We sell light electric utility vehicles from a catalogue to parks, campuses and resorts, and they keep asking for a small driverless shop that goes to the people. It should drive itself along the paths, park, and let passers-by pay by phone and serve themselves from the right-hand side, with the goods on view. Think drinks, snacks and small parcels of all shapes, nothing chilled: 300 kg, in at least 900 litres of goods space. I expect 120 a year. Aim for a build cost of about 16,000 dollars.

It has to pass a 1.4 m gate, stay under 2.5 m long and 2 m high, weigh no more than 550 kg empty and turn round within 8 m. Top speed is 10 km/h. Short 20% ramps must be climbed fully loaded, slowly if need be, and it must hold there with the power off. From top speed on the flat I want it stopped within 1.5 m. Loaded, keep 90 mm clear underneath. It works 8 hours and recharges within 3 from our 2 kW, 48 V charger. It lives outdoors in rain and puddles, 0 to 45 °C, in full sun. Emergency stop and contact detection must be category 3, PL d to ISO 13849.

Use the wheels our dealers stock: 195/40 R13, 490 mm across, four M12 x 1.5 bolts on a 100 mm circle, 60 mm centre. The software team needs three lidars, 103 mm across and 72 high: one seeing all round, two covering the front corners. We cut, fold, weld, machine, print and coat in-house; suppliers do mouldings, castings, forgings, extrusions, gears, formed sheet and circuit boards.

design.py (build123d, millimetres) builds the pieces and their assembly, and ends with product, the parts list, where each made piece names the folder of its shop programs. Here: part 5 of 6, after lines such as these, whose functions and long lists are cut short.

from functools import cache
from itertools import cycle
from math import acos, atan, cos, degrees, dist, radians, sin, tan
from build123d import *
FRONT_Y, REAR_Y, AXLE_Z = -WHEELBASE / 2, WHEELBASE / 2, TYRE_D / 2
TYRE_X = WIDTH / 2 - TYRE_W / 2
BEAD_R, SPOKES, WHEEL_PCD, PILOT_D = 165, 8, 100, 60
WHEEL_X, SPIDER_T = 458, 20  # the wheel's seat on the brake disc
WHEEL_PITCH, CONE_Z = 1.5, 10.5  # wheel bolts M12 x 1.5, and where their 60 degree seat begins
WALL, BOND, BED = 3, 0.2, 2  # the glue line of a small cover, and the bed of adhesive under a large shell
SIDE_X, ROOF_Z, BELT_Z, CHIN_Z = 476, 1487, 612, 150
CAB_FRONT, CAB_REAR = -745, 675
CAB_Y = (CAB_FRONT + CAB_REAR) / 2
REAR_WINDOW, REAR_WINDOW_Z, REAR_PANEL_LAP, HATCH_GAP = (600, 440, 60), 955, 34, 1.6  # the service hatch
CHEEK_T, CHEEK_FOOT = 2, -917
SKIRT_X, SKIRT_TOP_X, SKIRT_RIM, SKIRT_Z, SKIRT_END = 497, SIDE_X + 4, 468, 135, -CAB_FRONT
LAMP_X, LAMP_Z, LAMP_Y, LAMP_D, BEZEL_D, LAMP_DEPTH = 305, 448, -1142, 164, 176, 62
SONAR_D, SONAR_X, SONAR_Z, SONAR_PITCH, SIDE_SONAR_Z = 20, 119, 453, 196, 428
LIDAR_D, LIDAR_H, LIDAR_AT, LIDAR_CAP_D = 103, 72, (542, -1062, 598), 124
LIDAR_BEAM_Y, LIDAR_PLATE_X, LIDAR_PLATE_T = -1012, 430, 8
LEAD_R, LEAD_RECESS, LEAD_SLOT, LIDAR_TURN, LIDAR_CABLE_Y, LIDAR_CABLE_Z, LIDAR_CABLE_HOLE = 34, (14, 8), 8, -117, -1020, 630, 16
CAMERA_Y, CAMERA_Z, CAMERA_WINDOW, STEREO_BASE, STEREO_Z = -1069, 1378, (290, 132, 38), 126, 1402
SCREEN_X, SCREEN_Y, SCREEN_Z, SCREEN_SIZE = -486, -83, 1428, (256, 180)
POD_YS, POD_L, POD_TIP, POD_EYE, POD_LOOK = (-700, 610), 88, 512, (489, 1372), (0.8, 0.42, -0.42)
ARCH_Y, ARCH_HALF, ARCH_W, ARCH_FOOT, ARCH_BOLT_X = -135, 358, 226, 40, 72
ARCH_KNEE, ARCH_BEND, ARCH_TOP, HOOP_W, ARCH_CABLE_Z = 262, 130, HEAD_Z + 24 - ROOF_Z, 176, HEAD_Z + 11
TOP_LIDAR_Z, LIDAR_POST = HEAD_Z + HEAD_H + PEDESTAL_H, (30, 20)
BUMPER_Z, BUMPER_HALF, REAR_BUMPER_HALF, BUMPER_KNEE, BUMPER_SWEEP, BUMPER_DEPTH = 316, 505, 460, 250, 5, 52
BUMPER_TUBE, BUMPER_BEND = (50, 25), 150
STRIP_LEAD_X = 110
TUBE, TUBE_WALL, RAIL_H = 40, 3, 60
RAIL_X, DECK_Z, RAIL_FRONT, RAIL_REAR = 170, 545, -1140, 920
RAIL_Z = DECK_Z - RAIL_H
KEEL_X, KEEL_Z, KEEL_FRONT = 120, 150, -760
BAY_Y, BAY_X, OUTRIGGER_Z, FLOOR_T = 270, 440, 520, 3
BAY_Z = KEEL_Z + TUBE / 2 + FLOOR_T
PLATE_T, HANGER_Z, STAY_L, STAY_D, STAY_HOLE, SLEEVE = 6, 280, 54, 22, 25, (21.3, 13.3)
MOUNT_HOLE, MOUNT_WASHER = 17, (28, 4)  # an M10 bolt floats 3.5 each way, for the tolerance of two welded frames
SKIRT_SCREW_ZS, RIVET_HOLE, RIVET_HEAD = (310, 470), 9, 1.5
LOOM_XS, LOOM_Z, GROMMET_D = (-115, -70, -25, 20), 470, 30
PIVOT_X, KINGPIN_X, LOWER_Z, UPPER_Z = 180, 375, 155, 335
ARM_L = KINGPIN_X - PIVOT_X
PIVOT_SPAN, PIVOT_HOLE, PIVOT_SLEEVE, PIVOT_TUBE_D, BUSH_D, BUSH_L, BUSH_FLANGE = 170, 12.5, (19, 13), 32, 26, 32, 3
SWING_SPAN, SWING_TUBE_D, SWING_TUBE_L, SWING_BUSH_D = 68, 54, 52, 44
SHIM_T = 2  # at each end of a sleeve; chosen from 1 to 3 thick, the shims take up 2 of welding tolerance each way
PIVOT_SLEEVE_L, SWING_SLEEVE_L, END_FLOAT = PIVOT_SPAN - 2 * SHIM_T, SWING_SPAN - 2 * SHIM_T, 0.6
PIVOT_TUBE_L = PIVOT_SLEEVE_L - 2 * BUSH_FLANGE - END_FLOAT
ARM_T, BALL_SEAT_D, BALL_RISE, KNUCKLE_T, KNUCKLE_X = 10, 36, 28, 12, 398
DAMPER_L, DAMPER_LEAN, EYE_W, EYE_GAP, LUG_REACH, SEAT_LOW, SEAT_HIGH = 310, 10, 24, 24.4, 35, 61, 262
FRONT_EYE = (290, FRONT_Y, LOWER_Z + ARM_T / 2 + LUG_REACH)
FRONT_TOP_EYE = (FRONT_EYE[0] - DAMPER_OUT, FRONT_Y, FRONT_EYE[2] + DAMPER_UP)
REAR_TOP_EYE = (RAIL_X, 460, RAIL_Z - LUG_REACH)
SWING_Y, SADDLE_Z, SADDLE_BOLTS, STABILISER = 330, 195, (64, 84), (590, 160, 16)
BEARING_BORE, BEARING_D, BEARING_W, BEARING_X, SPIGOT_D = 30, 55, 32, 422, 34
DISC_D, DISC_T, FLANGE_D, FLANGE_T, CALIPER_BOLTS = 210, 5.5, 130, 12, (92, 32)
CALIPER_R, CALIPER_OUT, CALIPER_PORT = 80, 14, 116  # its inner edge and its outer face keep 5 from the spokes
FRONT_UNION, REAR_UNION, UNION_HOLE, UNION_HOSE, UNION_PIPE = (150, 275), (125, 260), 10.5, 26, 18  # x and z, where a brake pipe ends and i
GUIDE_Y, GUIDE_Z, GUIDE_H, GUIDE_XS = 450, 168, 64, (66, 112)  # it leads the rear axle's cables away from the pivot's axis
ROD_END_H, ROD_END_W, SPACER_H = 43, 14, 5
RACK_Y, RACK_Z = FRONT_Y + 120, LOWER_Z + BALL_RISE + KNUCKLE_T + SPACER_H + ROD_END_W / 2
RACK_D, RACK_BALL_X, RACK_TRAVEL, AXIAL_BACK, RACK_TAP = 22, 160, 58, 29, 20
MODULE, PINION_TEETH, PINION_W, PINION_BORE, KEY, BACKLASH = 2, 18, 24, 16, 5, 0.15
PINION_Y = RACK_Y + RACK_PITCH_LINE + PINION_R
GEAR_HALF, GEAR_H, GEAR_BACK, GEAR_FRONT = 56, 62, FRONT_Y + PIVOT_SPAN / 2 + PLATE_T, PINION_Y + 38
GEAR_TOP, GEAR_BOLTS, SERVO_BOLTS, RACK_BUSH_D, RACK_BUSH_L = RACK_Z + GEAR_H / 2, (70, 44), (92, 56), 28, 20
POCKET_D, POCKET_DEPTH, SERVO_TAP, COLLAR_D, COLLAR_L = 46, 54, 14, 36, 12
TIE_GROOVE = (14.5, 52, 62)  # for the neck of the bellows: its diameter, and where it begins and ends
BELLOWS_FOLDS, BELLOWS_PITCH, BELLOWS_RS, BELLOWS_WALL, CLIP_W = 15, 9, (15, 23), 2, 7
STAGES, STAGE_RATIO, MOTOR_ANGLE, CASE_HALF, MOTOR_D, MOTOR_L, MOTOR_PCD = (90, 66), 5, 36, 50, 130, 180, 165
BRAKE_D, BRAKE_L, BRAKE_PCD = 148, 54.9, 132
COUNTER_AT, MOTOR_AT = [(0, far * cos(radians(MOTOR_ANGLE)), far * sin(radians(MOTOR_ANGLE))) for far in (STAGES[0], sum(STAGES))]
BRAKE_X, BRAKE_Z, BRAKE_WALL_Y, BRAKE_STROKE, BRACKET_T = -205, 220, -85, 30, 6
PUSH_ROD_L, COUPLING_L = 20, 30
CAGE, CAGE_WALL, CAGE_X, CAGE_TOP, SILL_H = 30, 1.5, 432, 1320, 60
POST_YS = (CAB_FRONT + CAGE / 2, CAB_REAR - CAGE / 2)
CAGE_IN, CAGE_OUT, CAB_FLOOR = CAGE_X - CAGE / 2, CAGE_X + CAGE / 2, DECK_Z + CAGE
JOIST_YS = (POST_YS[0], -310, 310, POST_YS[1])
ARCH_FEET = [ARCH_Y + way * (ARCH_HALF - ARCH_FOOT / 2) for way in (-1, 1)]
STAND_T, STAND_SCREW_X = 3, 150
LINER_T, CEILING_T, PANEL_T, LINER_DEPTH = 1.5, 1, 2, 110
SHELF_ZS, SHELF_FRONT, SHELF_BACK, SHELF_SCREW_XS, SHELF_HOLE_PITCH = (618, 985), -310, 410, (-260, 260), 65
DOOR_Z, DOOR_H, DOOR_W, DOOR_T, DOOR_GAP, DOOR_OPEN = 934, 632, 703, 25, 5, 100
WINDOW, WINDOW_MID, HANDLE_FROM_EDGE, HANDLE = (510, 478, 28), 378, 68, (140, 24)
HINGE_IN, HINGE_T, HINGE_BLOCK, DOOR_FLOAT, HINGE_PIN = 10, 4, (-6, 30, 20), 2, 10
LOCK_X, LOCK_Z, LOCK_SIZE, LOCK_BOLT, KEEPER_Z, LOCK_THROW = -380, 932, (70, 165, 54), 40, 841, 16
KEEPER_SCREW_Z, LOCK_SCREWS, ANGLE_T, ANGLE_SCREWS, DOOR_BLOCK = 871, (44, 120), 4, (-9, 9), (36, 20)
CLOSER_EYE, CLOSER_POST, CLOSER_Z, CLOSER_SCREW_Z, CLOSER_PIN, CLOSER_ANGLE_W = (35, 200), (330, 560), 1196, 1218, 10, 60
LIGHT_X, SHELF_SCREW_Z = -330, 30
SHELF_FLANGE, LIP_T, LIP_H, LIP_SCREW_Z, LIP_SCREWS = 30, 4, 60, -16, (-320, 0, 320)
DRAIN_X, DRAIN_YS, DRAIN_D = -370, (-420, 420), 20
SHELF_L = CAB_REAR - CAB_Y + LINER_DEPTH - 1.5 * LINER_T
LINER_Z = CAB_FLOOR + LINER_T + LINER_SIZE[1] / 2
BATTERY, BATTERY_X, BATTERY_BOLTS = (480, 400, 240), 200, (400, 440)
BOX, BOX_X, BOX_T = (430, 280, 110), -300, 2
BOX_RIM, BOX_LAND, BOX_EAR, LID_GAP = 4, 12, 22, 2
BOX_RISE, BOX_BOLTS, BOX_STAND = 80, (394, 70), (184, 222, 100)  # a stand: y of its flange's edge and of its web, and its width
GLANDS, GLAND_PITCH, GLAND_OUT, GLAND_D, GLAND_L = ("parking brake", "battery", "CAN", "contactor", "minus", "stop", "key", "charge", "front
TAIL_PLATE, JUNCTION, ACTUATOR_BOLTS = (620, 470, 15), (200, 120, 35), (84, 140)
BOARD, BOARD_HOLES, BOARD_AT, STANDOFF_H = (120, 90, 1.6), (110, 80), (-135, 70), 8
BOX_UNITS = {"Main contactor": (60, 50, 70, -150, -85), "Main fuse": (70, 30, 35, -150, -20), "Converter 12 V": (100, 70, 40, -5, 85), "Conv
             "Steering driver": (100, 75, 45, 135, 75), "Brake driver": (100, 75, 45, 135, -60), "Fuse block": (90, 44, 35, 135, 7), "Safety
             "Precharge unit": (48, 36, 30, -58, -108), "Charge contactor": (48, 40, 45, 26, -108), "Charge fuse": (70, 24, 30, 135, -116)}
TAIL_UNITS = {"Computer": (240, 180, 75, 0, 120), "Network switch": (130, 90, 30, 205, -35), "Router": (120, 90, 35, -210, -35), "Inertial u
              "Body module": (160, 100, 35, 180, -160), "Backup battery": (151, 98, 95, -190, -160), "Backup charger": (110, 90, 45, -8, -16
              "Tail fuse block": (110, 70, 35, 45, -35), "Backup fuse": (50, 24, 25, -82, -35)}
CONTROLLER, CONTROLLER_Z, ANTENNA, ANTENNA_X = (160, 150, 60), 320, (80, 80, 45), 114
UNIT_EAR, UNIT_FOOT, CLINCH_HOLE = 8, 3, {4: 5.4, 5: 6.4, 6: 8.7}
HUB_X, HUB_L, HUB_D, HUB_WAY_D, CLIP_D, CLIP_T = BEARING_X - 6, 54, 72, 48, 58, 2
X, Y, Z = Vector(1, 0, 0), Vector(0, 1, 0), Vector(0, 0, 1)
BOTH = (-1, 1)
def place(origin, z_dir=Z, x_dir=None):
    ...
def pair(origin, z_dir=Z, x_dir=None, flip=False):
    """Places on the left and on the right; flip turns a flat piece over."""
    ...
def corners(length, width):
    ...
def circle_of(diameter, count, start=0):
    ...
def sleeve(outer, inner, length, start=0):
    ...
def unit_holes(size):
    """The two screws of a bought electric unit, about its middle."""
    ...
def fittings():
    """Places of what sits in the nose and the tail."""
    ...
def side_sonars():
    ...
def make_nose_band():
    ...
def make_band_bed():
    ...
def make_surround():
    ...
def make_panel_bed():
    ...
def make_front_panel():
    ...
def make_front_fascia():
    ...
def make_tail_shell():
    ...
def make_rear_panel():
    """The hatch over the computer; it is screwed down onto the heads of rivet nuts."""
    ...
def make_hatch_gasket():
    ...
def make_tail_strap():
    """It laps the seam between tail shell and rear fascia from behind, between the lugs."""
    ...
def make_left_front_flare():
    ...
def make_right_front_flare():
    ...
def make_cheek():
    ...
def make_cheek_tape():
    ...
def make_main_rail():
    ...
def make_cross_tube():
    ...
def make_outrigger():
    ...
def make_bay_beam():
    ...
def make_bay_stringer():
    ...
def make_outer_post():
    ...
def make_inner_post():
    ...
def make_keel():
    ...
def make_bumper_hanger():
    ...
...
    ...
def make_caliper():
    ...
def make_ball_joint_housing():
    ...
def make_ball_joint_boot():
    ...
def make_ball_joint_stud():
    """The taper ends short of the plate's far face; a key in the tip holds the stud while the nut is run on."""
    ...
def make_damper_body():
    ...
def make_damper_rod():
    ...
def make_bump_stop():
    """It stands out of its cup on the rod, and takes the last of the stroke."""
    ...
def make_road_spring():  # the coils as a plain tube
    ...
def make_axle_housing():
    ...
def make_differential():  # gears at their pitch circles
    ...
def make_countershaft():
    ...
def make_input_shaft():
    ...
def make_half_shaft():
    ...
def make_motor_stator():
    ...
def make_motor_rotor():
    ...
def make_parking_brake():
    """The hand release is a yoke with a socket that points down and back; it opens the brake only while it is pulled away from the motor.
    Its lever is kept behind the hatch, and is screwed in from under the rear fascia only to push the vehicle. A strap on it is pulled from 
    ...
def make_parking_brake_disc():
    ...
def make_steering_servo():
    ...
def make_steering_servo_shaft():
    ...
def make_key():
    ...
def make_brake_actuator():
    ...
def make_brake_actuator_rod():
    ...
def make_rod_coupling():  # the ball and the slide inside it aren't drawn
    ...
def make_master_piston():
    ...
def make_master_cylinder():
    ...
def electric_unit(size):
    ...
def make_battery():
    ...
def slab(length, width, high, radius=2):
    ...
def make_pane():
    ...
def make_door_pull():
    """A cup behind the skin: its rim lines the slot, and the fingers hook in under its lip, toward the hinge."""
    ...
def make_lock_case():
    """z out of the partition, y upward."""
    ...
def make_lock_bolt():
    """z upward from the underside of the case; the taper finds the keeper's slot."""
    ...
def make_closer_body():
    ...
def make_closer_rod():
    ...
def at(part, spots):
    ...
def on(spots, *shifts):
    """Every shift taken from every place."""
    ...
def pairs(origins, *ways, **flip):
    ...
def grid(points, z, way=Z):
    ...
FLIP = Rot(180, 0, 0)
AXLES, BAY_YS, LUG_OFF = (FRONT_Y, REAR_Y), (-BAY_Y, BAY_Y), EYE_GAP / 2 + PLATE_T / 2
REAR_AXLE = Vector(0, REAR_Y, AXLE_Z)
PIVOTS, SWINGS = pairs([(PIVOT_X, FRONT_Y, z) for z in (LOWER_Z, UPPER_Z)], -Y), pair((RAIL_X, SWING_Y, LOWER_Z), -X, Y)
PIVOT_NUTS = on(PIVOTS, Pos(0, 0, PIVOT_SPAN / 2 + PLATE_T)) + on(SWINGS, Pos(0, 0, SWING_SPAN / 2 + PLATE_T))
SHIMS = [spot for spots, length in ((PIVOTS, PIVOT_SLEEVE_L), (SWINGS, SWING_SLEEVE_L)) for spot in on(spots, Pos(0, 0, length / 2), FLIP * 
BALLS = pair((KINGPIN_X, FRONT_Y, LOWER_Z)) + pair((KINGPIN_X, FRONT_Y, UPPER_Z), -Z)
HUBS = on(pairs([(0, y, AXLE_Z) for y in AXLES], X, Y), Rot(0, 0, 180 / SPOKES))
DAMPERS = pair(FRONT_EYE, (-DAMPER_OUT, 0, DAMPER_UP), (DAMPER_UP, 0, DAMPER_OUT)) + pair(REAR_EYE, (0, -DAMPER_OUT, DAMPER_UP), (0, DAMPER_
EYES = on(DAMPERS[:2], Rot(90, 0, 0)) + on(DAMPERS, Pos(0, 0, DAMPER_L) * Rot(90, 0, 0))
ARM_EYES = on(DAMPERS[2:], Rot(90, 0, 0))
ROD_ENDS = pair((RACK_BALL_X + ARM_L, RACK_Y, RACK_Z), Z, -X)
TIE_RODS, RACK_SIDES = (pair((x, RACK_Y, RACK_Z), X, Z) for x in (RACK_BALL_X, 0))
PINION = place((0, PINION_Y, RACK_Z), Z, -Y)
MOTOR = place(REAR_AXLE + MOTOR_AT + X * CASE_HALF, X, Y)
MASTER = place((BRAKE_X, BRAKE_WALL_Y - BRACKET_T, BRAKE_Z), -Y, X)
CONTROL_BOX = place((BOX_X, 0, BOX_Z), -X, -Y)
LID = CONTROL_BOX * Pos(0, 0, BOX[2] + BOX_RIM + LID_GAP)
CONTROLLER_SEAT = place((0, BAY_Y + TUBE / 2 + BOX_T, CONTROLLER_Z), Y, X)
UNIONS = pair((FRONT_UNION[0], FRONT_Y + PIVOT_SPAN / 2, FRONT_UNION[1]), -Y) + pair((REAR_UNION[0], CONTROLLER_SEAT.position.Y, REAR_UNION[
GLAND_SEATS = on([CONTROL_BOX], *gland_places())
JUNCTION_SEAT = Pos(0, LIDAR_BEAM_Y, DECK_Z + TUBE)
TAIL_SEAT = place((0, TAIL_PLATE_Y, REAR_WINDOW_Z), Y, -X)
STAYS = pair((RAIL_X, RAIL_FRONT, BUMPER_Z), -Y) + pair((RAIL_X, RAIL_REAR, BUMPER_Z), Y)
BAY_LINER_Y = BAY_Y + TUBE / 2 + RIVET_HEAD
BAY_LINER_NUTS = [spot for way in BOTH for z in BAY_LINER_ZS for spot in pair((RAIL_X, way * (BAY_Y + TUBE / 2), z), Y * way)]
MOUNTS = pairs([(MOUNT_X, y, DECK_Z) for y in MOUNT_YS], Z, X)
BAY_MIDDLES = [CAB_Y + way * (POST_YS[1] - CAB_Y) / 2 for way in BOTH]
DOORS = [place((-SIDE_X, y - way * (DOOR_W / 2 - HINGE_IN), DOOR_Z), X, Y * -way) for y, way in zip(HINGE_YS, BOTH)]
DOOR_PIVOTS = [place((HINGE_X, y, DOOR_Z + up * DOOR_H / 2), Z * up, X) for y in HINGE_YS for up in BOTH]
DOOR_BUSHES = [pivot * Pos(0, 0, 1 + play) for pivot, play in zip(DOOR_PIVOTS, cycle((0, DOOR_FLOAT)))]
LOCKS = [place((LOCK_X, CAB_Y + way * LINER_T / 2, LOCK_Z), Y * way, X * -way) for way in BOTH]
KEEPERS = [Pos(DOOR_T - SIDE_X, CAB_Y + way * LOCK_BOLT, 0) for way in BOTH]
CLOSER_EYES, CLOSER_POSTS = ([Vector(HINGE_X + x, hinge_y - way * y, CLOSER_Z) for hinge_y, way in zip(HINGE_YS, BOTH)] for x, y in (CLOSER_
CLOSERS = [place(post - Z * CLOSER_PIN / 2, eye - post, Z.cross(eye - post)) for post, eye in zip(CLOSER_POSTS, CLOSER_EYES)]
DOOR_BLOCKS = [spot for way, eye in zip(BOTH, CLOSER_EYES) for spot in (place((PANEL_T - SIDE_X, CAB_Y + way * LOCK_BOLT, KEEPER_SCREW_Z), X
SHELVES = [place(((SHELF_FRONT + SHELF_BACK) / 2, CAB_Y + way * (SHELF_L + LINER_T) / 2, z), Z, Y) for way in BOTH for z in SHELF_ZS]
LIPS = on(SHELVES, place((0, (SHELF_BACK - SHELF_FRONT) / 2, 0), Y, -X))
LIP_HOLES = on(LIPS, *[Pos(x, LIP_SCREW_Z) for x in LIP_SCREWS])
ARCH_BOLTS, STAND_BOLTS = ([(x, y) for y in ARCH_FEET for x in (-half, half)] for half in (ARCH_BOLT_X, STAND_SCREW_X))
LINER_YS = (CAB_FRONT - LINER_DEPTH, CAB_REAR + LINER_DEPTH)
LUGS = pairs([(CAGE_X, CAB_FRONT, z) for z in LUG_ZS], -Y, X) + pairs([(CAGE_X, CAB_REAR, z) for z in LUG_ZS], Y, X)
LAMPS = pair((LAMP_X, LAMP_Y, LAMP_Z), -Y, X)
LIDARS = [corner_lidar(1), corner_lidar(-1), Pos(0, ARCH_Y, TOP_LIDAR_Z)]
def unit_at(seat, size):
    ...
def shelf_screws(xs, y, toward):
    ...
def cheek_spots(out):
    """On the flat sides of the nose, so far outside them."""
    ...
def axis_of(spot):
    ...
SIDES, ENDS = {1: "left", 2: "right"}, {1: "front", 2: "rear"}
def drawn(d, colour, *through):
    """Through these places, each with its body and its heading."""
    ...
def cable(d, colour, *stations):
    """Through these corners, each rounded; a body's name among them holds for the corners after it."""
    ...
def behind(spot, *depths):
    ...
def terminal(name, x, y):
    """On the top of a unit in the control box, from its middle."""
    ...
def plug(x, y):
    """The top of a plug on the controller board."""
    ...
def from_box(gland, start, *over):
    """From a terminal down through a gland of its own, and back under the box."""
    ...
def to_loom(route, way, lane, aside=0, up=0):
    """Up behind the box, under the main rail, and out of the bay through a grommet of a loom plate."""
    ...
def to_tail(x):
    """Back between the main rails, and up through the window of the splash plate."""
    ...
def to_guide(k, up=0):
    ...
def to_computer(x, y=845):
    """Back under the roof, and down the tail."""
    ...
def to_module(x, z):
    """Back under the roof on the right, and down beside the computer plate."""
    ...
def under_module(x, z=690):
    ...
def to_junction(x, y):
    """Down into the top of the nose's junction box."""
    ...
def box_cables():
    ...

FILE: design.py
def power_cables(skin):
    motor, top, foot, isolator = MOTOR.position, CONTROLLER_Z + CONTROLLER[1] / 2, CONTROLLER_Z - CONTROLLER[1] / 2, behind(*skin["isolator"], 48, 110)
    to_controller = lambda route, aside: [*to_loom(route, 1, 0, aside), (2 * aside - 60, BAY_Y + 60, top)]
    battery, brake = from_box("battery", terminal("Main fuse", 10, 0)), from_box("brake", terminal("Brake driver", -23, -20))
    return [
        cable(10, "orange", *battery, (battery[-1].X, battery[-1].Y, 432), (-12, 159, 432)),
        cable(10, "orange", *to_controller(from_box("contactor", (-120, -95, 58), (-84, -95)), 0)),
        cable(10, "black", (0, 80, 439), (0, 80, 550), (25, 205, LOOM_Z), (25, 330, LOOM_Z), *to_tail(25), *[p - X * 8 for p in isolator[::-1]]),
        cable(10, "black", *[p + X * 8 for p in isolator], *to_tail(60)[::-1], (60, 330, 470), (60, 330, top)),
        cable(5, "black", *to_controller(from_box("minus", terminal("Converter 12 V", -46, -25), (-51, 60), (-56, 0)), 7.5)),
        cable(5, "black", *to_controller(from_box("CAN", plug(34, 37), (-101, 107), (-112, 0)), -7.5)),
        # The cables to the rear axle bend round its pivot's axis, and are held beyond it by the guide
        cable(16, "orange", (GUIDE_XS[0] - 20, 312, foot), (GUIDE_XS[0] - 20, 312, GUIDE_Z), *to_guide(0), (85, 590, motor.Z + 68), (85, motor.Y - 25, motor.Z + 68)),
        cable(6, "black", (74, 322, foot), (74, 322, GUIDE_Z + 4), *to_guide(1, 4), (112, 600, 370), (205, 650, 370), motor + (155, -MOTOR_D / 2 + 5, 25)),
        cable(5, "black", *from_box("parking brake", plug(-13, -38), (-148, 32), (-168, -20)), (BOX_X + 22, 243, 205), (98, 243, 205), (98, SWING_Y, GUIDE_Z - 4), *to_guide(1, -4),
              (120, 608, 350), (255, 650, 350), motor + (205, -BRAKE_D / 2, 5)),
        cable(8, "black", *to_loom(from_box("servo", terminal("Steering driver", 5, -20)), -1, 2), (8, -330, 400), (8, -350, GEAR_TOP + 84)),
        cable(6, "black", *brake, (brake[-1].X, brake[-1].Y, 370), (BRAKE_X, brake[-1].Y, 370), (BRAKE_X, 120, 370), (BRAKE_X, 120, 298)),
        cable(10, "orange", *to_loom(from_box("charge", terminal("Charge contactor", 2, 10)), 1, 2), *to_tail(LOOM_XS[2]), *behind(*skin["socket"], 90, 40)),
        # 12 V and CAN to the tail
        cable(9, "black", *to_loom(from_box("tail", terminal("Fuse block", -35, -8), (100, -1), (84, -60)), 1, 3, -5), *to_tail(12), (12, 825, 562), (12, 825, 750)),
        cable(4, "black", isolator[0] + Z * 14, isolator[1] + Z * 14, (40, 825, 690), (40, 825, 750)),
    ]


def plate_cables(skin):
    """On the computer plate."""
    return [
        cable(6, "red", (135, 815, 844), (135, 815, 920), (107, 815, 920)), cable(6, "red", (57, 815, 920), (35, 815, 920), (35, 815, 840)), cable(6, "black", (63, 825, 810), (114.5, 825, 810)),
        cable(6, "red", (-20, 825, 840), (-20, 825, 885)), cable(6, "red", (-20, 820, 955), (-20, 820, 985)), cable(6, "red", (-75, 820, 885), (-75, 820, 825), (-100, 820, 825)),
        cable(6, "red", (-100, 815, 895), (-140, 815, 895)), cable(4, "red", (10, 824, 945), (150, 824, 945)),
        cable(5, "black", (-140, 818, 950), (-114, 818, 950), (-114, 818, 985)), cable(5, "black", (160, 815, 965), (160, 815, 1005), (120, 815, 1005)),
        cable(5, "black", (-106, 828, 845), (-106, 828, 985)), cable(4, "black", (-185, 823, 1095), (-120, 823, 1095)),
        cable(4, "black", (-125, 835, 830), (-125, 855, 830), (100, 850, 865), (140, 838, 960), (140, 838, 1050), (170, 838, 1050)),
        *[cable(4, "black", *behind(spot, 38, 55), (x, 850, 1190), *(((x, 885, 970), (-200, 885, 900)) if x > 0 else ()), (-200 + x / 20, 850, 870), (-200 + x / 20, 825, 860), (-200 + x / 20, 825, 845))
          for spot, x in zip(skin["fan"], (145, -190))],
    ]


def brake_pipes():
    """Steel pipes end at unions on the frame. From each a hose runs in a free bow, held only at its ends, to the steel neck of its caliper.
    A front hose is 300 long, and its neck stands 52 from the kingpin: at full lock, with full rise or drop, it spans 209 to 267 and bends to no less than 47."""
    port = lambda y, x: [(BRAKE_X + 17, y, BRAKE_Z), (x, y, BRAKE_Z)]
    pipes = []
    for k, side in ((1, 1), (2, -1)):
        lane, front, rear, knuckle = -75 - 15 * k, UNIONS[k - 1], UNIONS[k + 1], f"{SIDES[k]} knuckle"
        out = lambda x, y, z=AXLE_Z: (side * x, y, z)
        start = lambda union: ("frame", *behind(union, -UNION_HOSE), axis_of(union))
        caliper = lambda y, x: [out(x, y - CALIPER_PORT), out(KNUCKLE_X + KNUCKLE_T, y - CALIPER_PORT)]
        neck, rear_neck = [out(KINGPIN_X - 15, FRONT_Y - 50, 250), out(KNUCKLE_X - 14, FRONT_Y - 43, 250)], caliper(REAR_Y, 330)
        pipes += [cable(5, "black", *port(-195 - 10 * k, lane), (lane, -310, 215), out(100, -400, 215), *behind(front, 100, UNION_PIPE)),
                  drawn(8, "black", start(front), ("frame", out(196, FRONT_Y - 55, 265), out(7, -5, -1)), (knuckle, neck[0], Vector(neck[1]) - neck[0])),
                  cable(6, "black", knuckle, *neck, *caliper(FRONT_Y, KNUCKLE_X - 14)),
                  cable(5, "black", *port(-160 + 15 * k, lane), (lane, 160, BRAKE_Z), *[(lane, 222, REAR_UNION[1])] * (side > 0), *behind(rear, 70, UNION_PIPE)),
                  drawn(8, "black", start(rear), ("frame", out(190, 380, 258), X * side), ("rear swing", rear_neck[0], X * side)), cable(6, "black", "rear swing", *rear_neck)]
    return pipes


def nose_cables(skin):
    sonars = [skin["front sonar"][k] for k in (3, 1, 0, 2)]
    # A trunk hangs in a loop, and is unplugged when the nose has been drawn 300 forward
    trunk = lambda x, z: [(x, LIDAR_BEAM_Y + JUNCTION[1] / 2, 603), (x, -880, 603), (x, -880, 740), (x - 200, -880, 900), (x, -880, 1060), (x, -880, z), (x, -700, z)]
    lead = lambda lidar: [(lidar * Pos(0, -r, z)).position for r, z in ((LEAD_R, LEAD_RECESS[1]), (LEAD_R, -8.5), (LEAD_R + 32, -8.5), (LEAD_R + 32, LIDAR_CABLE_Z - LIDAR_AT[2]))]
    return [
        cable(10, "black", *trunk(-80, 1350), (-280, -300, 1350), *to_module(36, 756)),
        cable(9, "black", *trunk(-50, 1390), (-50, 500, 1390), (-160, 812, 1370), (-160, 812, 965)),
        *[cable(5, "black", *lead(lidar), *behind(spot, 16, 90), *to_junction(side * 85, 0)) for lidar, spot, side in zip(LIDARS, skin["lidar cable"], (1, -1))],
        *[cable(6, "black", *behind(spot, LAMP_DEPTH, 95), (spot.position.X, -1047, 620), *to_junction(side * 85, -40)) for spot, side in zip(LAMPS, (1, -1))],
        *[cable(4, "black", *behind(spot, 0, 50), *to_junction(side * 85, 30)) for spot, side in zip(skin["indicator"], (1, -1))],
        *[cable(4, "black", *behind(a, 24, 130), *behind(b, 130, 24)) for a, b in zip(sonars, sonars[1:])],
        cable(4, "black", *behind(sonars[-1], 24, 60), (340, -1060, 660), *to_junction(55, -45)),
        cable(5, "black", (0, CAMERA_Y + 31, STEREO_Z - 10), (0, -935, STEREO_Z - 10), *to_junction(0, 0)),
    ]


def roof_cables(skin):
    hole = ARCH_FEET[0]
    duct = lambda x: [(x, ARCH_Y - 110, ARCH_CABLE_Z), (x, ARCH_Y - 251, ARCH_CABLE_Z), (x, hole + 2, 1502), (x, hole, 1470), (x, hole, 1400)]
    pods = [(side, y, x * side) for y, x in zip(POD_YS, (100, 80)) for side in (1, -1)]
    inside = lambda way, x, y: [(LOCK_X + x, CAB_Y + way * 60 + y, 1260), (LOCK_X + x, CAB_Y + way * 60 + y, 1375)]
    return [
        cable(5, "black", (0, ARCH_Y - LEAD_R, TOP_LIDAR_Z + LEAD_RECESS[1]), (0, ARCH_Y - LEAD_R, 1680), (-3, ARCH_Y - 60, 1640), *duct(-3), (-3, 400, 1400), (-147, 812, 1380), (-147, 812, 965)),
        cable(5, "black", (ANTENNA_X - ANTENNA[0] / 2, ARCH_Y - 25, ARCH_CABLE_Z), (25, ARCH_Y - 45, ARCH_CABLE_Z), *duct(4), *to_computer(20)),
        cable(6, "black", (-452, SCREEN_Y, 1478), (-380, SCREEN_Y, 1478), (-370, SCREEN_Y, 1440), (-370, SCREEN_Y, 1400), (-215, 100, 1400), (-215, 300, 1400), *to_computer(-40)),
        *[cable(4, "black", (side * 482, y, POD_EYE[1] + 8), (side * 230, y, POD_EYE[1] + 8), *([(side * 230, 300, 1380)] if y < 0 else []), *to_computer(x)) for side, y, x in pods],
        cable(4, "black", *behind(*skin["rear camera"], 26, 90), (300, 850, 720), (300, 850, 995), (120, 850, 995)),
        *[lead for way, y in zip(BOTH, BAY_MIDDLES) for lead in (
            cable(5, "black", (LOCK_X, CAB_Y + way * 30, LOCK_Z + LOCK_SIZE[1] / 2), (LOCK_X, CAB_Y + way * 30, 1100), *inside(way, -5, 0), *to_module(8 * way, 800 - 8 * way)),
            cable(4, "black", (LIGHT_X, CAB_Y + way * 5, LINER_Z + 320), (LIGHT_X, CAB_Y + way * 20, 1285), (LOCK_X + 5, CAB_Y + way * 60, 1285), *inside(way, 5, 0)[1:], *to_module(24 * way, 800 - 24 * way)),
            cable(4, "black", (LOCK_X, y - way * 12, 1295), (LOCK_X, y - way * 12, 1265), (LOCK_X, CAB_Y + way * 66, 1265), *inside(way, 0, way * 6)[1:], (-250 + 8 * way, 150, 1365), (-250 + 8 * way, 300, 1365), *to_computer(-20 + 8 * way, 825)),
            cable(4, "black", (LIGHT_X, CAB_Y + way * 9, 1200), (LIGHT_X, CAB_Y + way * 60, 1270), (LIGHT_X, LINER_YS[way > 0] - way * 60, 1270), (LIGHT_X, LINER_YS[way > 0] - way * 9.5, 1200)))],
    ]

def tail_cables(skin):
    rear, notch = [behind(spot, 16)[0] for spot in skin["rear sonar"]], RAIL_REAR + 15
    to_rear = lambda route, aside: [*to_loom(route, 1, 1, aside), *to_tail(LOOM_XS[1] + aside)]
    barrel = lambda side, k, way: Vector(side * (SKIRT_X - 17), side_sonars()[k][1] + way * SONAR_D / 2, SIDE_SONAR_Z)
    front_strip = to_loom(from_box("front strip", terminal("Safety relay", 44, 0), (27, -61), (56, -100)), -1, 0, up=7.5)
    return [
        cable(6, "black", *to_rear(from_box("stop", terminal("Safety relay", -11, -10)), -4), (-74, 830, 562), *behind(*skin["stop"], 90, 47)),
        cable(5, "black", *to_rear(from_box("key", terminal("Converter 12 V", 5, -25)), 4), (-66, 845, 562), *behind(*skin["key"], 80, 45)),
        cable(5, "black", *behind(*skin["stop"], 47, 75), (-STRIP_LEAD_X, notch, 590), (-STRIP_LEAD_X, notch, BUMPER_Z), (-STRIP_LEAD_X, notch + 18, BUMPER_Z),
              (-STRIP_LEAD_X, RAIL_REAR + STAY_L + BUMPER_TUBE[1], BUMPER_Z)),
        cable(5, "black", *front_strip, (-100, -480, 515), (-100, -900, 515), (STRIP_LEAD_X, -1020, BUMPER_Z), (STRIP_LEAD_X, RAIL_FRONT - STAY_L - BUMPER_TUBE[1], BUMPER_Z)),
        # lamps, indicators and sonars of the tail
        *[cable(4, "black", *behind(spot, 20, 70), *under_module(x, z)) for spot, x, z in zip(skin["tail lamp"] + skin["reversing lamp"], (-130, -240, -120), (700, 700, 710))],
        cable(4, "black", *behind(skin["rear indicator"][0], 0, 60), (335, 862, 725), (-60, 850, 722), *under_module(-110, 722)),
        cable(4, "black", *behind(skin["rear indicator"][1], 0, 60), (-335, 850, 700), *under_module(-252, 700)),
        cable(4, "black", rear[0] - X * SONAR_D / 2, rear[1] + X * SONAR_D / 2),
        cable(4, "black", rear[1] + Z * SONAR_D / 2, rear[1] + Z * 40, (-95, notch + 10, 480), (-95, notch + 10, 610), *under_module(-145)),
        *[cable(4, "black", barrel(side, k, 1), barrel(side, k + 1, -1)) for side in BOTH for k in range(3)],
        *[cable(4, "black", barrel(side, 3, 1), barrel(side, 3, 4), (side * 380, 345, 470), (side * 240, 390, 560), (side * 95, 390, 560), (side * 95, 480, 520), *to_tail(side * 95)[1:], (side * 95, 815, 562),
                *under_module(-170 + 10 * side)) for side in BOTH],
    ]


def cables(skin):
    return box_cables() + power_cables(skin) + plate_cables(skin) + brake_pipes() + nose_cables(skin) + roof_cables(skin) + tail_cables(skin)


if __name__ == "__main__":
    box_seat, skin, lug_side = CONTROL_BOX * Pos(0, 0, BOX_T), fittings(), EYE_GAP / 2 + PLATE_T
    units = ((box_seat, unit_screws(BOX_UNITS)), (TAIL_SEAT, unit_screws(TAIL_UNITS)), (CONTROLLER_SEAT, unit_holes(CONTROLLER)))
    assembly = Compound(children=[
        *at(make_main_rail(), pair((RAIL_X, RAIL_FRONT, RAIL_Z + RAIL_H / 2), Y, X)),  # Main rail
        *at(make_cross_tube(), [place((TUBE / 2 - RAIL_X, y, OUTRIGGER_Z), X, Y) for y in (RAIL_FRONT + TUBE / 2, *BAY_YS, RAIL_REAR - TUBE / 2)]),  # Cross tube
        *at(make_outrigger(), pairs([(RAIL_X + TUBE / 2, y, OUTRIGGER_Z) for y in BAY_YS], X, Y)),  # Outrigger
        *at(make_bay_beam(), [place((-BAY_X - TUBE / 2, y, KEEL_Z), X, Y) for y in BAY_YS]),  # Bay beam
        *at(make_bay_stringer(), pairs([(x, TUBE / 2 - BAY_Y, KEEL_Z) for x in (BAY_X, KEEL_X)], Y, X)),  # Bay stringer
        *at(make_outer_post(), [place((side * BAY_X, way * BAY_Y, KEEL_Z + TUBE / 2), Z, X * way) for way in BOTH for side in (1, -1)]),  # Outer post
        *at(make_inner_post(), [place((side * RAIL_X, way * BAY_Y, KEEL_Z + TUBE / 2), Z, X * way) for way in BOTH for side in (1, -1)]),  # Inner post
        *at(make_keel(), pair((KEEL_X, KEEL_FRONT, KEEL_Z), Y, X)),  # Keel
        *at(make_bumper_hanger(), pairs([(RAIL_X, y, HANGER_Z) for y in (RAIL_FRONT + TUBE / 2, RAIL_REAR - TUBE / 2)], Z, X)),  # Bumper hanger
        *at(make_hanger_sleeve(), on(STAYS, FLIP)),  # Hanger sleeve
        Pos(0, 0, BAY_Z - FLOOR_T / 2) * make_bay_floor(),  # Bay floor-1
        *at(make_battery_rail(), [Pos(BATTERY_X, way * BATTERY_BOLTS[1] / 2, BAY_Z + 6) for way in BOTH]),  # Battery rail
        CONTROLLER_SEAT * Pos(0, 0, -BOX_T / 2) * make_controller_plate(),  # Controller plate-1
        *at(make_loom_plate(), [place((0, y, LOOM_Z), -Y, X) for y in BAY_YS]),  # Loom plate
        *at(make_bulkhead(), [place((0, FRONT_Y + way * (PIVOT_SPAN + PLATE_T) / 2, 0), -Y, X) for way in BOTH]),  # Bulkhead
        *at(make_damper_tower(), pairs([Vector(FRONT_TOP_EYE) + Y * way * LUG_OFF for way in BOTH], -Y, X, flip=True)),  # Damper tower
        *at(make_eye_lug(), pairs([Vector(FRONT_EYE) + Y * way * LUG_OFF for way in BOTH], -Y, X, flip=True) + [place((side * (RAIL_X + way * LUG_OFF), *REAR_TOP_EYE[1:]), X, -Y) for way in BOTH for side in (1, -1)]),  # Eye lug
        *at(make_swing_lug(), [place((side * (RAIL_X + way * (SWING_SPAN + PLATE_T) / 2), SWING_Y, LOWER_Z), X, Y) for way in BOTH for side in (1, -1)]),  # Swing lug
        *at(make_mount_tab(), on(MOUNTS, Pos(0, 0, -PLATE_T / 2))),  # Mount tab
        *at(make_box_stand(), [place((BOX_X - BOX[2] / 2, 0, BAY_Z), Z, X * way) for way in BOTH]),  # Box stand
        *at(make_bay_liner(), pairs([(0, way * (BAY_LINER_Y + PANEL_T / 2), 0) for way in BOTH], -Y, X, flip=True)),  # Bay liner
        *at(with_washer(button_screw(6, 20), 14, 1.6), on(BAY_LINER_NUTS, Pos(0, 0, RIVET_HEAD + PANEL_T + 1.6))),  # Liner screw
        Pos(0, 0, DECK_Z) * make_splash_plate(),  # Splash plate-1
        # suspension
        *at(make_pivot_tube(), PIVOTS),  # Pivot tube
        *at(flanged_bush(PIVOT_SLEEVE[0], BUSH_D, BUSH_L, PIVOT_TUBE_D, BUSH_FLANGE, 0.4), on(PIVOTS, Pos(0, 0, PIVOT_TUBE_L / 2), FLIP * Pos(0, 0, PIVOT_TUBE_L / 2))),  # Pivot bush
        *at(make_pivot_sleeve(), PIVOTS),  # Pivot sleeve
        *at(bolt(12, 200), on(PIVOTS, FLIP * Pos(0, 0, PIVOT_SPAN / 2 + PLATE_T))),  # Pivot bolt
        *at(make_swing_tube(), SWINGS),  # Swing tube
        *at(make_swing_bush(), SWINGS),  # Swing bush
        *at(faced_tube(*PIVOT_SLEEVE, SWING_SLEEVE_L), SWINGS),  # Swing sleeve
        *at(sleeve(PIVOT_TUBE_D, PIVOT_SLEEVE[1], SHIM_T), SHIMS),  # Pivot shim
        *at(bolt(12, 100), on(SWINGS, FLIP * Pos(0, 0, SWING_SPAN / 2 + PLATE_T))),  # Swing bolt
        *at(sleeve(24, 13, 2.5), PIVOT_NUTS),  # Pivot washer
        *at(nut(12), on(PIVOT_NUTS, Pos(0, 0, 2.5))),  # Pivot nut
        *at(make_lower_wishbone(), pair((PIVOT_X, FRONT_Y, LOWER_Z), Z, X)),  # Lower wishbone
        *at(make_upper_wishbone(), pair((PIVOT_X, FRONT_Y, UPPER_Z), Z, X)),  # Upper wishbone
        *at(make_ball_joint_housing(), BALLS),  # Ball joint housing
        *at(circlip(42, 34, 1.75), on(BALLS, Pos(0, 0, ARM_T / 2))),  # Ball joint clip
        *at(make_ball_joint_stud(), BALLS),  # Ball joint stud
        *at(make_ball_joint_boot(), BALLS),  # Ball joint boot
        *at(sleeve(24, 13, 2.5), on(BALLS, Pos(0, 0, BALL_RISE + KNUCKLE_T))),  # Ball joint washer
        *at(nut(12), on(BALLS, Pos(0, 0, BALL_RISE + KNUCKLE_T + 2.5))),  # Ball joint nut
        *at(make_knuckle_web(), [place((side * (KNUCKLE_X + KNUCKLE_T / 2), FRONT_Y, AXLE_Z), X, Y) for side in (1, -1)]),  # Knuckle web
        *at(make_knuckle_ear(), pair((KINGPIN_X, FRONT_Y, UPPER_Z - BALL_RISE - KNUCKLE_T / 2), Z, X)),  # Knuckle ear
        Pos(KINGPIN_X, FRONT_Y, LOWER_Z + BALL_RISE + KNUCKLE_T / 2) * make_steering_arm(),  # Steering arm-1
        place((-KINGPIN_X, FRONT_Y, LOWER_Z + BALL_RISE + KNUCKLE_T / 2), -Z, -X) * make_mirrored_steering_arm(),  # Mirrored steering arm-1
        *at(make_stub_axle(), on(HUBS[:2], Pos(0, 0, KNUCKLE_X))),  # Stub axle
        *at(make_hub(), on(HUBS[:2], Pos(0, 0, HUB_X))),  # Hub
        *at(make_bearing_inner_ring(), on(HUBS[:2], Pos(0, 0, BEARING_X))),  # Bearing inner ring
        *at(sleeve(BEARING_D, 43.1, BEARING_W), on(HUBS[:2], Pos(0, 0, BEARING_X))),  # Bearing outer ring
        *at(circlip(CLIP_D, 50, CLIP_T), on(HUBS[:2], Pos(0, 0, BEARING_X - CLIP_T))),  # Circlip
        *at(sleeve(40, 17, 6), on(HUBS[:2], Pos(0, 0, BEARING_X + BEARING_W))),  # Axle washer
        *at(nut(16), on(HUBS[:2], Pos(0, 0, BEARING_X + BEARING_W + 6))),  # Axle nut
        *at(make_damper_body(), DAMPERS),  # Damper body
        *at(make_damper_rod(), DAMPERS),  # Damper rod
        *at(make_bump_stop(), DAMPERS),  # Bump stop
        *at(make_road_spring(), on(DAMPERS, Pos(0, 0, SEAT_LOW))),  # Road spring
        *at(bolt(10, 50), on(EYES, Pos(0, 0, lug_side))),  # Eye bolt
        *at(bolt(10, 60), on(ARM_EYES, Pos(0, 0, EYE_GAP / 2 + ARM_T))),  # Long eye bolt
        *at(nut(10), on(EYES, FLIP * Pos(0, 0, lug_side)) + on(ARM_EYES, FLIP * Pos(0, 0, EYE_GAP / 2 + ARM_T))),  # Eye nut
        *at(make_trailing_arm(), [place((side * (RAIL_X + way * (EYE_GAP + ARM_T) / 2), SWING_Y, LOWER_Z), X, Y) for way in BOTH for side in (1, -1)]),  # Trailing arm
        *at(make_axle_saddle(), pair((RAIL_X, REAR_Y, SADDLE_Z + KNUCKLE_T / 2), Z, X)),  # Axle saddle
        place((0, *STABILISER[:2]), X) * make_stabiliser_bar(),  # Stabiliser bar-1
        place((0, GUIDE_Y, GUIDE_Z), -Y, X) * make_cable_guide(),  # Cable guide-1
        *at(bolt(10, 25), on(pair((RAIL_X, REAR_Y, 0), Z, X), *grid(corners(*SADDLE_BOLTS), SADDLE_Z + KNUCKLE_T + 12))),  # Saddle bolt
        # drive
        Pos(REAR_AXLE) * make_axle_housing(),  # Axle housing-1
        HUBS[2] * make_differential(),  # Differential-1
        Pos(COUNTER_AT) * HUBS[2] * make_countershaft(),  # Countershaft-1
        MOTOR * Pos(0, 0, -CASE_HALF) * make_input_shaft(),  # Input shaft-1
        *at(make_half_shaft(), HUBS[2:]),  # Half shaft
        MOTOR * make_motor_stator(),  # Motor stator-1
        MOTOR * make_motor_rotor(),  # Motor rotor-1
        *at(bolt(8, 25), on([MOTOR], *grid(circle_of(MOTOR_PCD, 4, 45), 12))),  # Motor bolt
        MOTOR * Pos(0, 0, MOTOR_L) * make_parking_brake(),  # Parking brake-1
        MOTOR * Pos(0, 0, MOTOR_L) * make_parking_brake_disc(),  # Parking brake disc-1
        *at(screw(6, 65), on([MOTOR], *grid(circle_of(BRAKE_PCD, 3, 90), MOTOR_L + BRAKE_L))),  # Parking brake screw
        # wheels and brakes
        *at(make_brake_disc(), on(HUBS, Pos(0, 0, WHEEL_X - DISC_T))),  # Brake disc
        *at(make_caliper(), [Pos(0, y, AXLE_Z) * Rot(0, turn, 0) for y in AXLES for turn in (0, 180)]),  # Caliper
        *at(bolt(8, 25), pairs([(KNUCKLE_X, y - CALIPER_BOLTS[0], AXLE_Z + way * CALIPER_BOLTS[1]) for y in AXLES for way in BOTH], -X)),  # Caliper bolt
        *at(make_hose_union(), UNIONS),  # Hose union
        *at(lock_nut(10, 17, 5), [union * FLIP * Pos(0, 0, sheet) for union, sheet in zip(UNIONS, (PLATE_T, PLATE_T, BOX_T, BOX_T))]),  # Union nut
        *at(make_tyre(), on(HUBS, Pos(0, 0, TYRE_X))),  # Tyre
        *at(make_rim(), on(HUBS, Pos(0, 0, TYRE_X))),  # Rim
        *at(make_wheel_centre(), on(HUBS, Pos(0, 0, WHEEL_X))),  # Wheel centre
        *at(make_wheel_bolt(), [hub * spot for spot in grid(circle_of(WHEEL_PCD, 4), WHEEL_X + CONE_Z) for hub in HUBS]),  # Wheel bolt
        Pos(BRAKE_X, 0, BAY_Z) * make_brake_bracket(),  # Brake bracket-1
        Pos(BRAKE_X, 0, BRAKE_Z) * make_brake_actuator(),  # Brake actuator-1
        place((BRAKE_X, 0, BRAKE_Z), -Y) * make_brake_actuator_rod(),  # Brake actuator rod-1
        place((BRAKE_X, -PUSH_ROD_L, BRAKE_Z), -Y) * make_rod_coupling(),  # Rod coupling-1
        MASTER * make_master_cylinder(),  # Master cylinder-1
        MASTER * make_master_piston(),  # Master piston-1
        *at(bolt(8, 16), on([MASTER], *grid([(-30, 0), (30, 0)], -BRACKET_T, -Z))),  # Master cylinder bolt
        *at(screw(6, 20), grid(actuator_bolts(), BAY_Z + BRACKET_T + 6)),  # Actuator screw
        *at(clinch_nut(6), on(LUGS, Pos(0, 0, STAND_T)) + grid(STAND_BOLTS, CAGE_TOP + CEILING_T + STAND_T) + grid(ARCH_BOLTS, ROOF_Z + STAND_T) + grid(actuator_bolts(), BAY_Z - FLOOR_T, -Z)),  # Clinch nut
        # steering
        Pos(0, RACK_Y, RACK_Z) * make_gear_housing(),  # Gear housing-1
        *at(flanged_bush(RACK_D, RACK_BUSH_D, RACK_BUSH_L, 34, BUSH_FLANGE), on(RACK_SIDES, Pos(0, 0, GEAR_HALF + COLLAR_L))),  # Rack bush
        place((0, RACK_Y, RACK_Z), X, Y) * make_rack(),  # Rack-1
        PINION * Pos(0, 0, -PINION_W / 2) * make_pinion(),  # Pinion-1
        PINION * Pos(PINION_BORE / 2 - 3, 0, 0) * make_key(),  # Key-1
        PINION * Pos(0, 0, -PINION_W / 2) * sleeve(22, 6.6, 2, -2),  # Pinion washer-1
        PINION * FLIP * Pos(0, 0, PINION_W / 2 + 2) * bolt(6, 12),  # Pinion bolt-1
        Pos(0, PINION_Y, GEAR_TOP) * make_steering_servo(),  # Steering servo-1
        PINION * Pos(0, 0, GEAR_H / 2) * make_steering_servo_shaft(),  # Steering servo shaft-1
        *at(screw(6, 20), on([Pos(0, PINION_Y)], *grid(corners(*SERVO_BOLTS), GEAR_TOP + 8))),  # Servo screw
        *at(bolt(8, 20), [place((x, GEAR_BACK - PLATE_T, RACK_Z + z), -Y) for x, z in corners(*GEAR_BOLTS)]),  # Gear bolt
        *at(make_axial_joint(), TIE_RODS),  # Axial joint
        *at(make_axial_joint_stud(), TIE_RODS),  # Axial joint stud
        *at(make_tie_rod(), TIE_RODS),  # Tie rod
        *at(make_bellows(), RACK_SIDES),  # Bellows
        *at(sleeve(COLLAR_D + 2 * BELLOWS_WALL + 0.6, COLLAR_D + 2 * BELLOWS_WALL - 0.8, CLIP_W, GEAR_HALF + 3), RACK_SIDES),  # Bellows clip
        *at(sleeve(TIE_GROOVE[0] + 2 * BELLOWS_WALL + 1.4, TIE_GROOVE[0] + 2 * BELLOWS_WALL - 0.4, CLIP_W, TIE_GROOVE[1] + 1.5), TIE_RODS),  # Neck clip
        *at(nut(10, thin=True), on(TIE_RODS, Pos(0, 0, ARM_L - ROD_END_H - 5))),  # Jam nut
        *at(make_rod_end_body(), ROD_ENDS),  # Rod end
        *at(make_rod_end_ball(), ROD_ENDS),  # Rod end ball
        *at(make_rod_end_spacer(), on(ROD_ENDS, FLIP * Pos(0, 0, ROD_END_W / 2)) + on(ROD_ENDS, Pos(0, 0, ROD_END_W / 2))),  # Rod end spacer
        *at(screw(10, 35), on(ROD_ENDS, Pos(0, 0, ROD_END_W / 2 + SPACER_H))),  # Steering arm screw
        # supply and control
        Pos(BATTERY_X, 0, BAY_Z + 12) * make_battery(),  # Battery-1
        *at(bolt(8, 25), grid(battery_bolts(), BAY_Z - FLOOR_T, -Z)),  # Battery bolt
        CONTROLLER_SEAT * electric_unit(CONTROLLER),  # Motor controller-1
        CONTROL_BOX * make_control_box(),  # Control box-1
        *at(make_box_end(), [CONTROL_BOX * place((way * (BOX[0] - BOX_T) / 2, 0, 0), X, Y) for way in BOTH]),  # Box end
        CONTROL_BOX * Pos(0, 0, BOX[2] + BOX_RIM / 2) * make_box_rim(),  # Box rim-1
        *at(sleeve(7.1, 4, BOX_RIM + LID_GAP), on([CONTROL_BOX], *grid(lid_screws(), BOX[2]))),  # Lid standoff
        LID * Pos(0, 0, 1.5 - LID_GAP) * make_box_gasket(),  # Box gasket-1
        LID * make_control_box_lid(),  # Control box lid-1
        *at(screw(4, 8), on([LID], *grid(lid_screws(), BOX_T))),  # Lid screw
        *at(screw(5, 8), grid(box_bolts(), BAY_Z + BOX_RISE - STAND_T, -Z)),  # Box screw
        *at(clinch_nut(5), grid(box_bolts(), BAY_Z + BOX_RISE + BOX_T)),  # Box nut
        *at(make_cable_gland(), GLAND_SEATS[:-1]),  # Cable gland
        GLAND_SEATS[-1] * make_box_drain(),  # Box drain-1
        *at(lock_nut(GLAND_D, 22, 5), on(GLAND_SEATS, FLIP * Pos(0, 0, BOX_T))),  # Gland nut
        *at(grommet(GROMMET_D, BOX_T), [place((x, y - BOX_T / 2, LOOM_Z), Y) for y in BAY_YS for x in LOOM_XS] + [place((x, GUIDE_Y - BOX_T / 2, GUIDE_Z), Y) for x in GUIDE_XS]),  # Grommet
        unit_at(box_seat, BOX_UNITS["Main contactor"]),  # Main contactor-1
        unit_at(box_seat, BOX_UNITS["Main fuse"]),  # Main fuse-1
        unit_at(box_seat, BOX_UNITS["Converter 12 V"]),  # Converter 12 V-1
        unit_at(box_seat, BOX_UNITS["Converter 24 V"]),  # Converter 24 V-1
        unit_at(box_seat, BOX_UNITS["Safety relay"]),  # Safety relay-1
        unit_at(box_seat, BOX_UNITS["Precharge unit"]),  # Precharge unit-1
        unit_at(box_seat, BOX_UNITS["Charge contactor"]),  # Charge contactor-1
        unit_at(box_seat, BOX_UNITS["Charge fuse"]),  # Charge fuse-1
        unit_at(box_seat, BOX_UNITS["Steering driver"]),  # Steering driver-1
        unit_at(box_seat, BOX_UNITS["Brake driver"]),  # Brake driver-1
        unit_at(box_seat, BOX_UNITS["Fuse block"]),  # Fuse block-1
        *at(sleeve(4.2, 3, STANDOFF_H), on([CONTROL_BOX], *grid(board_posts(), 0))),  # Standoff
        CONTROL_BOX * Pos(*BOARD_AT, STANDOFF_H) * make_controller_board(),  # Controller board-1
        *at(screw(3, 6), on([CONTROL_BOX], *grid(board_posts(), STANDOFF_H + BOARD[2]))),  # Board screw
        TAIL_SEAT * Rot(0, 180, 0) * make_computer_plate(),  # Computer plate-1
        *at(clinch_nut(4), [seat * spot for seat, holes in units for spot in grid(holes, -BOX_T, -Z)] + [spot for y, way in zip(LINER_YS, BOTH) for spot in shelf_screws(SHELF_SCREW_XS, y, way)] + on(LIP_HOLES, FLIP * Pos(0, 0, LINER_T))),  # Unit nut
        unit_at(TAIL_SEAT, TAIL_UNITS["Computer"]),  # Computer-1
        unit_at(TAIL_SEAT, TAIL_UNITS["Network switch"]),  # Network switch-1
        unit_at(TAIL_SEAT, TAIL_UNITS["Router"]),  # Router-1
        unit_at(TAIL_SEAT, TAIL_UNITS["Inertial unit"]),  # Inertial unit-1
        unit_at(TAIL_SEAT, TAIL_UNITS["Speaker"]),  # Speaker-1
        unit_at(TAIL_SEAT, TAIL_UNITS["Body module"]),  # Body module-1
        unit_at(TAIL_SEAT, TAIL_UNITS["Backup battery"]),  # Backup battery-1
        unit_at(TAIL_SEAT, TAIL_UNITS["Backup charger"]),  # Backup charger-1
        unit_at(TAIL_SEAT, TAIL_UNITS["Tail fuse block"]),  # Tail fuse block-1
        unit_at(TAIL_SEAT, TAIL_UNITS["Backup fuse"]),  # Backup fuse-1
        JUNCTION_SEAT * electric_unit(JUNCTION),  # Nose junction-1
        *at(screw(4, 8), [seat * spot for seat, holes in (*units, (JUNCTION_SEAT, unit_holes(JUNCTION))) for spot in grid(holes, UNIT_FOOT)]),  # Unit screw
        # cabinet
        *at(make_floor_rail(), [place((side * CAGE_X, CAB_FRONT, DECK_Z + CAGE / 2), Y, X) for side in (1, -1)]),  # Floor rail
        *at(make_cage_rail(), pair((CAGE_X, CAB_FRONT, CAGE_TOP - CAGE / 2), Y, X)),  # Cage rail
        *at(make_corner_post(), [place((side * CAGE_X, y, CAB_FLOOR), Z, X * way) for y, way in zip(POST_YS, BOTH) for side in (1, -1)]),  # Corner post
        *at(make_centre_post(), pair((CAGE_X, CAB_Y, CAB_FLOOR), Z, X)),  # Centre post

        *at(make_joist(), [place((-CAGE_IN, y, z), X, Y) for ys, z in (((*JOIST_YS, CAB_Y), DECK_Z + CAGE / 2), ((*POST_YS, *[post.Y for post in CLOSER_POSTS]), CAGE_TOP - CAGE / 2)) for y in ys]),  # Joist
        *at(make_closer_post(), map(Pos, CLOSER_POSTS)),  # Closer post
        *at(make_roof_joist(), [place((-CAGE_IN, y, CAGE_TOP - CAGE / 2), X, Y) for y in ARCH_FEET]),  # Roof joist
        *at(make_sill_strip(), [place((FLOOR_T / 2 - CAGE_OUT, y, z), X, Y) for z in (CAB_FLOOR + SILL_H / 2, CAGE_TOP - CAGE - SILL_H / 2) for y in BAY_MIDDLES]),  # Sill strip
        *at(make_mount_pad(), on(MOUNTS, Pos(0, 0, ARM_T / 2))),  # Mount pad
        *at(with_washer(bolt(10, 20), *MOUNT_WASHER), on(MOUNTS, FLIP * Pos(0, 0, PLATE_T + MOUNT_WASHER[1]))),  # Mount bolt
        *at(make_hinge_bracket(), [place((bush * Pos(0, 0, HINGE_T / 2)).position, Z * -way, X) for bush, way in zip(DOOR_BUSHES, (-1, -1, 1, 1))]),  # Hinge bracket
        Pos(0, CAB_Y, CAB_FLOOR + LINER_T / 2) * make_cabinet_floor(),  # Cabinet floor-1
        *at(make_floor_drain(), [Pos(DRAIN_X, y, CAB_FLOOR) for y in DRAIN_YS]),  # Floor drain
        Pos(0, CAB_Y, CAGE_TOP + CEILING_T / 2) * make_ceiling(),  # Ceiling-1
        place((CAGE_OUT + CEILING_T / 2, CAB_Y, 0), X, Y) * make_side_liner(),  # Side liner-1
        make_cabinet_bed(),  # Cabinet bed-1
        *at(grommet(28, CEILING_T), grid(lead_ins(), CAGE_TOP)),  # Ceiling grommet
        *at(make_end_liner(), [place((0, y, LINER_Z), Y * -way, X * way) for y, way in zip(LINER_YS, BOTH)]),  # End liner
        Pos(0, CAB_Y) * make_partition(),  # Partition-1
        *at(make_shelf(), SHELVES),  # Shelf
        *at(make_shelf_rib(), on(SHELVES, place((5 - SHELF_L / 2, 0, -CAGE / 2), X, Y))),  # Shelf rib
        *at(make_shelf_lip(), on(LIPS, Pos(0, 0, LIP_T / 2))),  # Shelf lip
        *at(with_washer(button_screw(4, 10), 9, 0.8), on(LIP_HOLES, Pos(0, 0, LIP_T + 0.8))),  # Lip screw
        *at(screw(4, 6), [spot for y, way in zip(LINER_YS, BOTH) for spot in shelf_screws(SHELF_SCREW_XS, y - way * 2 * LINER_T, -way)]),  # Shelf screw
        *at(screw(4, 8), shelf_screws(SHELF_SCREW_XS, CAB_Y - 1.5 * LINER_T, -1)),  # Shelf bolt
        *at(make_dome_nut(), shelf_screws(SHELF_SCREW_XS, CAB_Y + 1.5 * LINER_T, 1)),  # Shelf nut
        *at(make_header(), [Pos(0, CAB_Y + way * (CAB_REAR - CAB_FRONT + BED) / 4) for way in BOTH]),  # Header
        Pos(0, CAB_Y) * make_left_wall(),  # Left wall-1
        *at(slab(16, 640, 8), [place((LIGHT_X, y, LINER_Z), Y * toward, X) for way, end in zip(BOTH, LINER_YS) for y, toward in ((CAB_Y + way * LINER_T / 2, way), (end - way * LINER_T, -way))]),  # Light strip
        *at(slab(40, 40, 25), grid([(LOCK_X, y) for y in BAY_MIDDLES], CAGE_TOP, -Z)),  # Goods camera
        *at(make_lock_case(), LOCKS),  # Lock case
        *at(make_lock_bolt(), [Pos(LOCK_X, CAB_Y + way * LOCK_BOLT, LOCK_Z - LOCK_SIZE[1] / 2) for way in BOTH]),  # Lock bolt
        *at(screw(4, 16), on(LOCKS, *grid(corners(*LOCK_SCREWS)[2:], 6))),  # Lock screw
        # doors
        *at(make_door_gasket(), on(DOORS, Pos(6, 0, DOOR_T))),  # Door gasket
        *at(make_door_skin(), DOORS),  # Door skin
        *at(make_door_liner(), [door * Pos(0, 0, DOOR_T - PANEL_T / 2) * turn for door, turn in zip(DOORS, (Location(), FLIP))]),  # Door liner
        *at(make_door_block(), DOOR_BLOCKS),  # Door block
        *at(make_glazing_tape(), on(DOORS, Pos(0, 0, PANEL_T))),  # Glazing tape
        *at(make_pane(), on(DOORS, Pos(0, 0, PANEL_T + 2))),  # Pane
        *at(make_door_pull(), on(DOORS, Pos(DOOR_W / 2 - HANDLE_FROM_EDGE, 0, 0))),  # Door pull
        *at(make_hinge_block(), on(DOORS, *[place((HINGE_IN - DOOR_W / 2, way * (DOOR_H / 2 - PANEL_T - HINGE_BLOCK[2] / 2), HINGE_IN), Y, Z) for way in BOTH])),  # Hinge block
        *at(flanged_bush(6, 8, HINGE_T + 1, 12, 1, 0.03), on(DOOR_BUSHES, FLIP)),  # Door bush
        *at(shoulder_screw(6, HINGE_PIN), on(DOOR_PIVOTS, Pos(0, 0, HINGE_PIN))),  # Hinge screw
        *at(make_lock_keeper(), KEEPERS),  # Lock keeper
        *at(make_closer_angle(), [Pos(DOOR_T - SIDE_X, eye.Y) for eye in CLOSER_EYES]),  # Closer angle
        *at(screw(5, 16), on(DOOR_BLOCKS, *grid([(x, 0) for x in ANGLE_SCREWS], DOOR_T - PANEL_T + ANGLE_T))),  # Angle screw
        *at(make_closer_body(), CLOSERS),  # Closer body
        *at(make_closer_rod(), CLOSERS),  # Closer rod
        *at(shoulder_screw(8, CLOSER_PIN), [place(point - Z * CLOSER_PIN, -Z) for point in CLOSER_EYES + CLOSER_POSTS]),  # Closer screw
        *at(nut(6), [Pos(eye + Z * ANGLE_T) for eye in CLOSER_EYES]),  # Closer nut
        # nose and tail
        make_nose_band(),  # Nose band-1
        make_band_bed(),  # Band bed-1
        make_surround(),  # Surround-1
        make_panel_bed(),  # Panel bed-1
        make_front_panel(),  # Front panel-1
        make_front_fascia(),  # Front fascia-1
        make_left_front_flare(),  # Left front flare-1
        make_right_front_flare(),  # Right front flare-1
        *at(make_cheek_tape(), cheek_spots(BED / 2)),  # Cheek tape
        *at(make_cheek(), cheek_spots(BED + CHEEK_T / 2)),  # Cheek
        make_tail_shell(),  # Tail shell-1
        make_tail_strap(),  # Tail strap-1
        make_hatch_gasket(),  # Hatch gasket-1
        make_rear_panel(),  # Rear panel-1
        *at(sleeve(12, 6.4, 1.6), on(skin["hatch screw"], Pos(0, 0, HATCH_GAP + WALL))),  # Hatch washer
        *at(button_screw(6, 20), on(skin["hatch screw"], Pos(0, 0, HATCH_GAP + WALL + 1.6))),  # Hatch screw
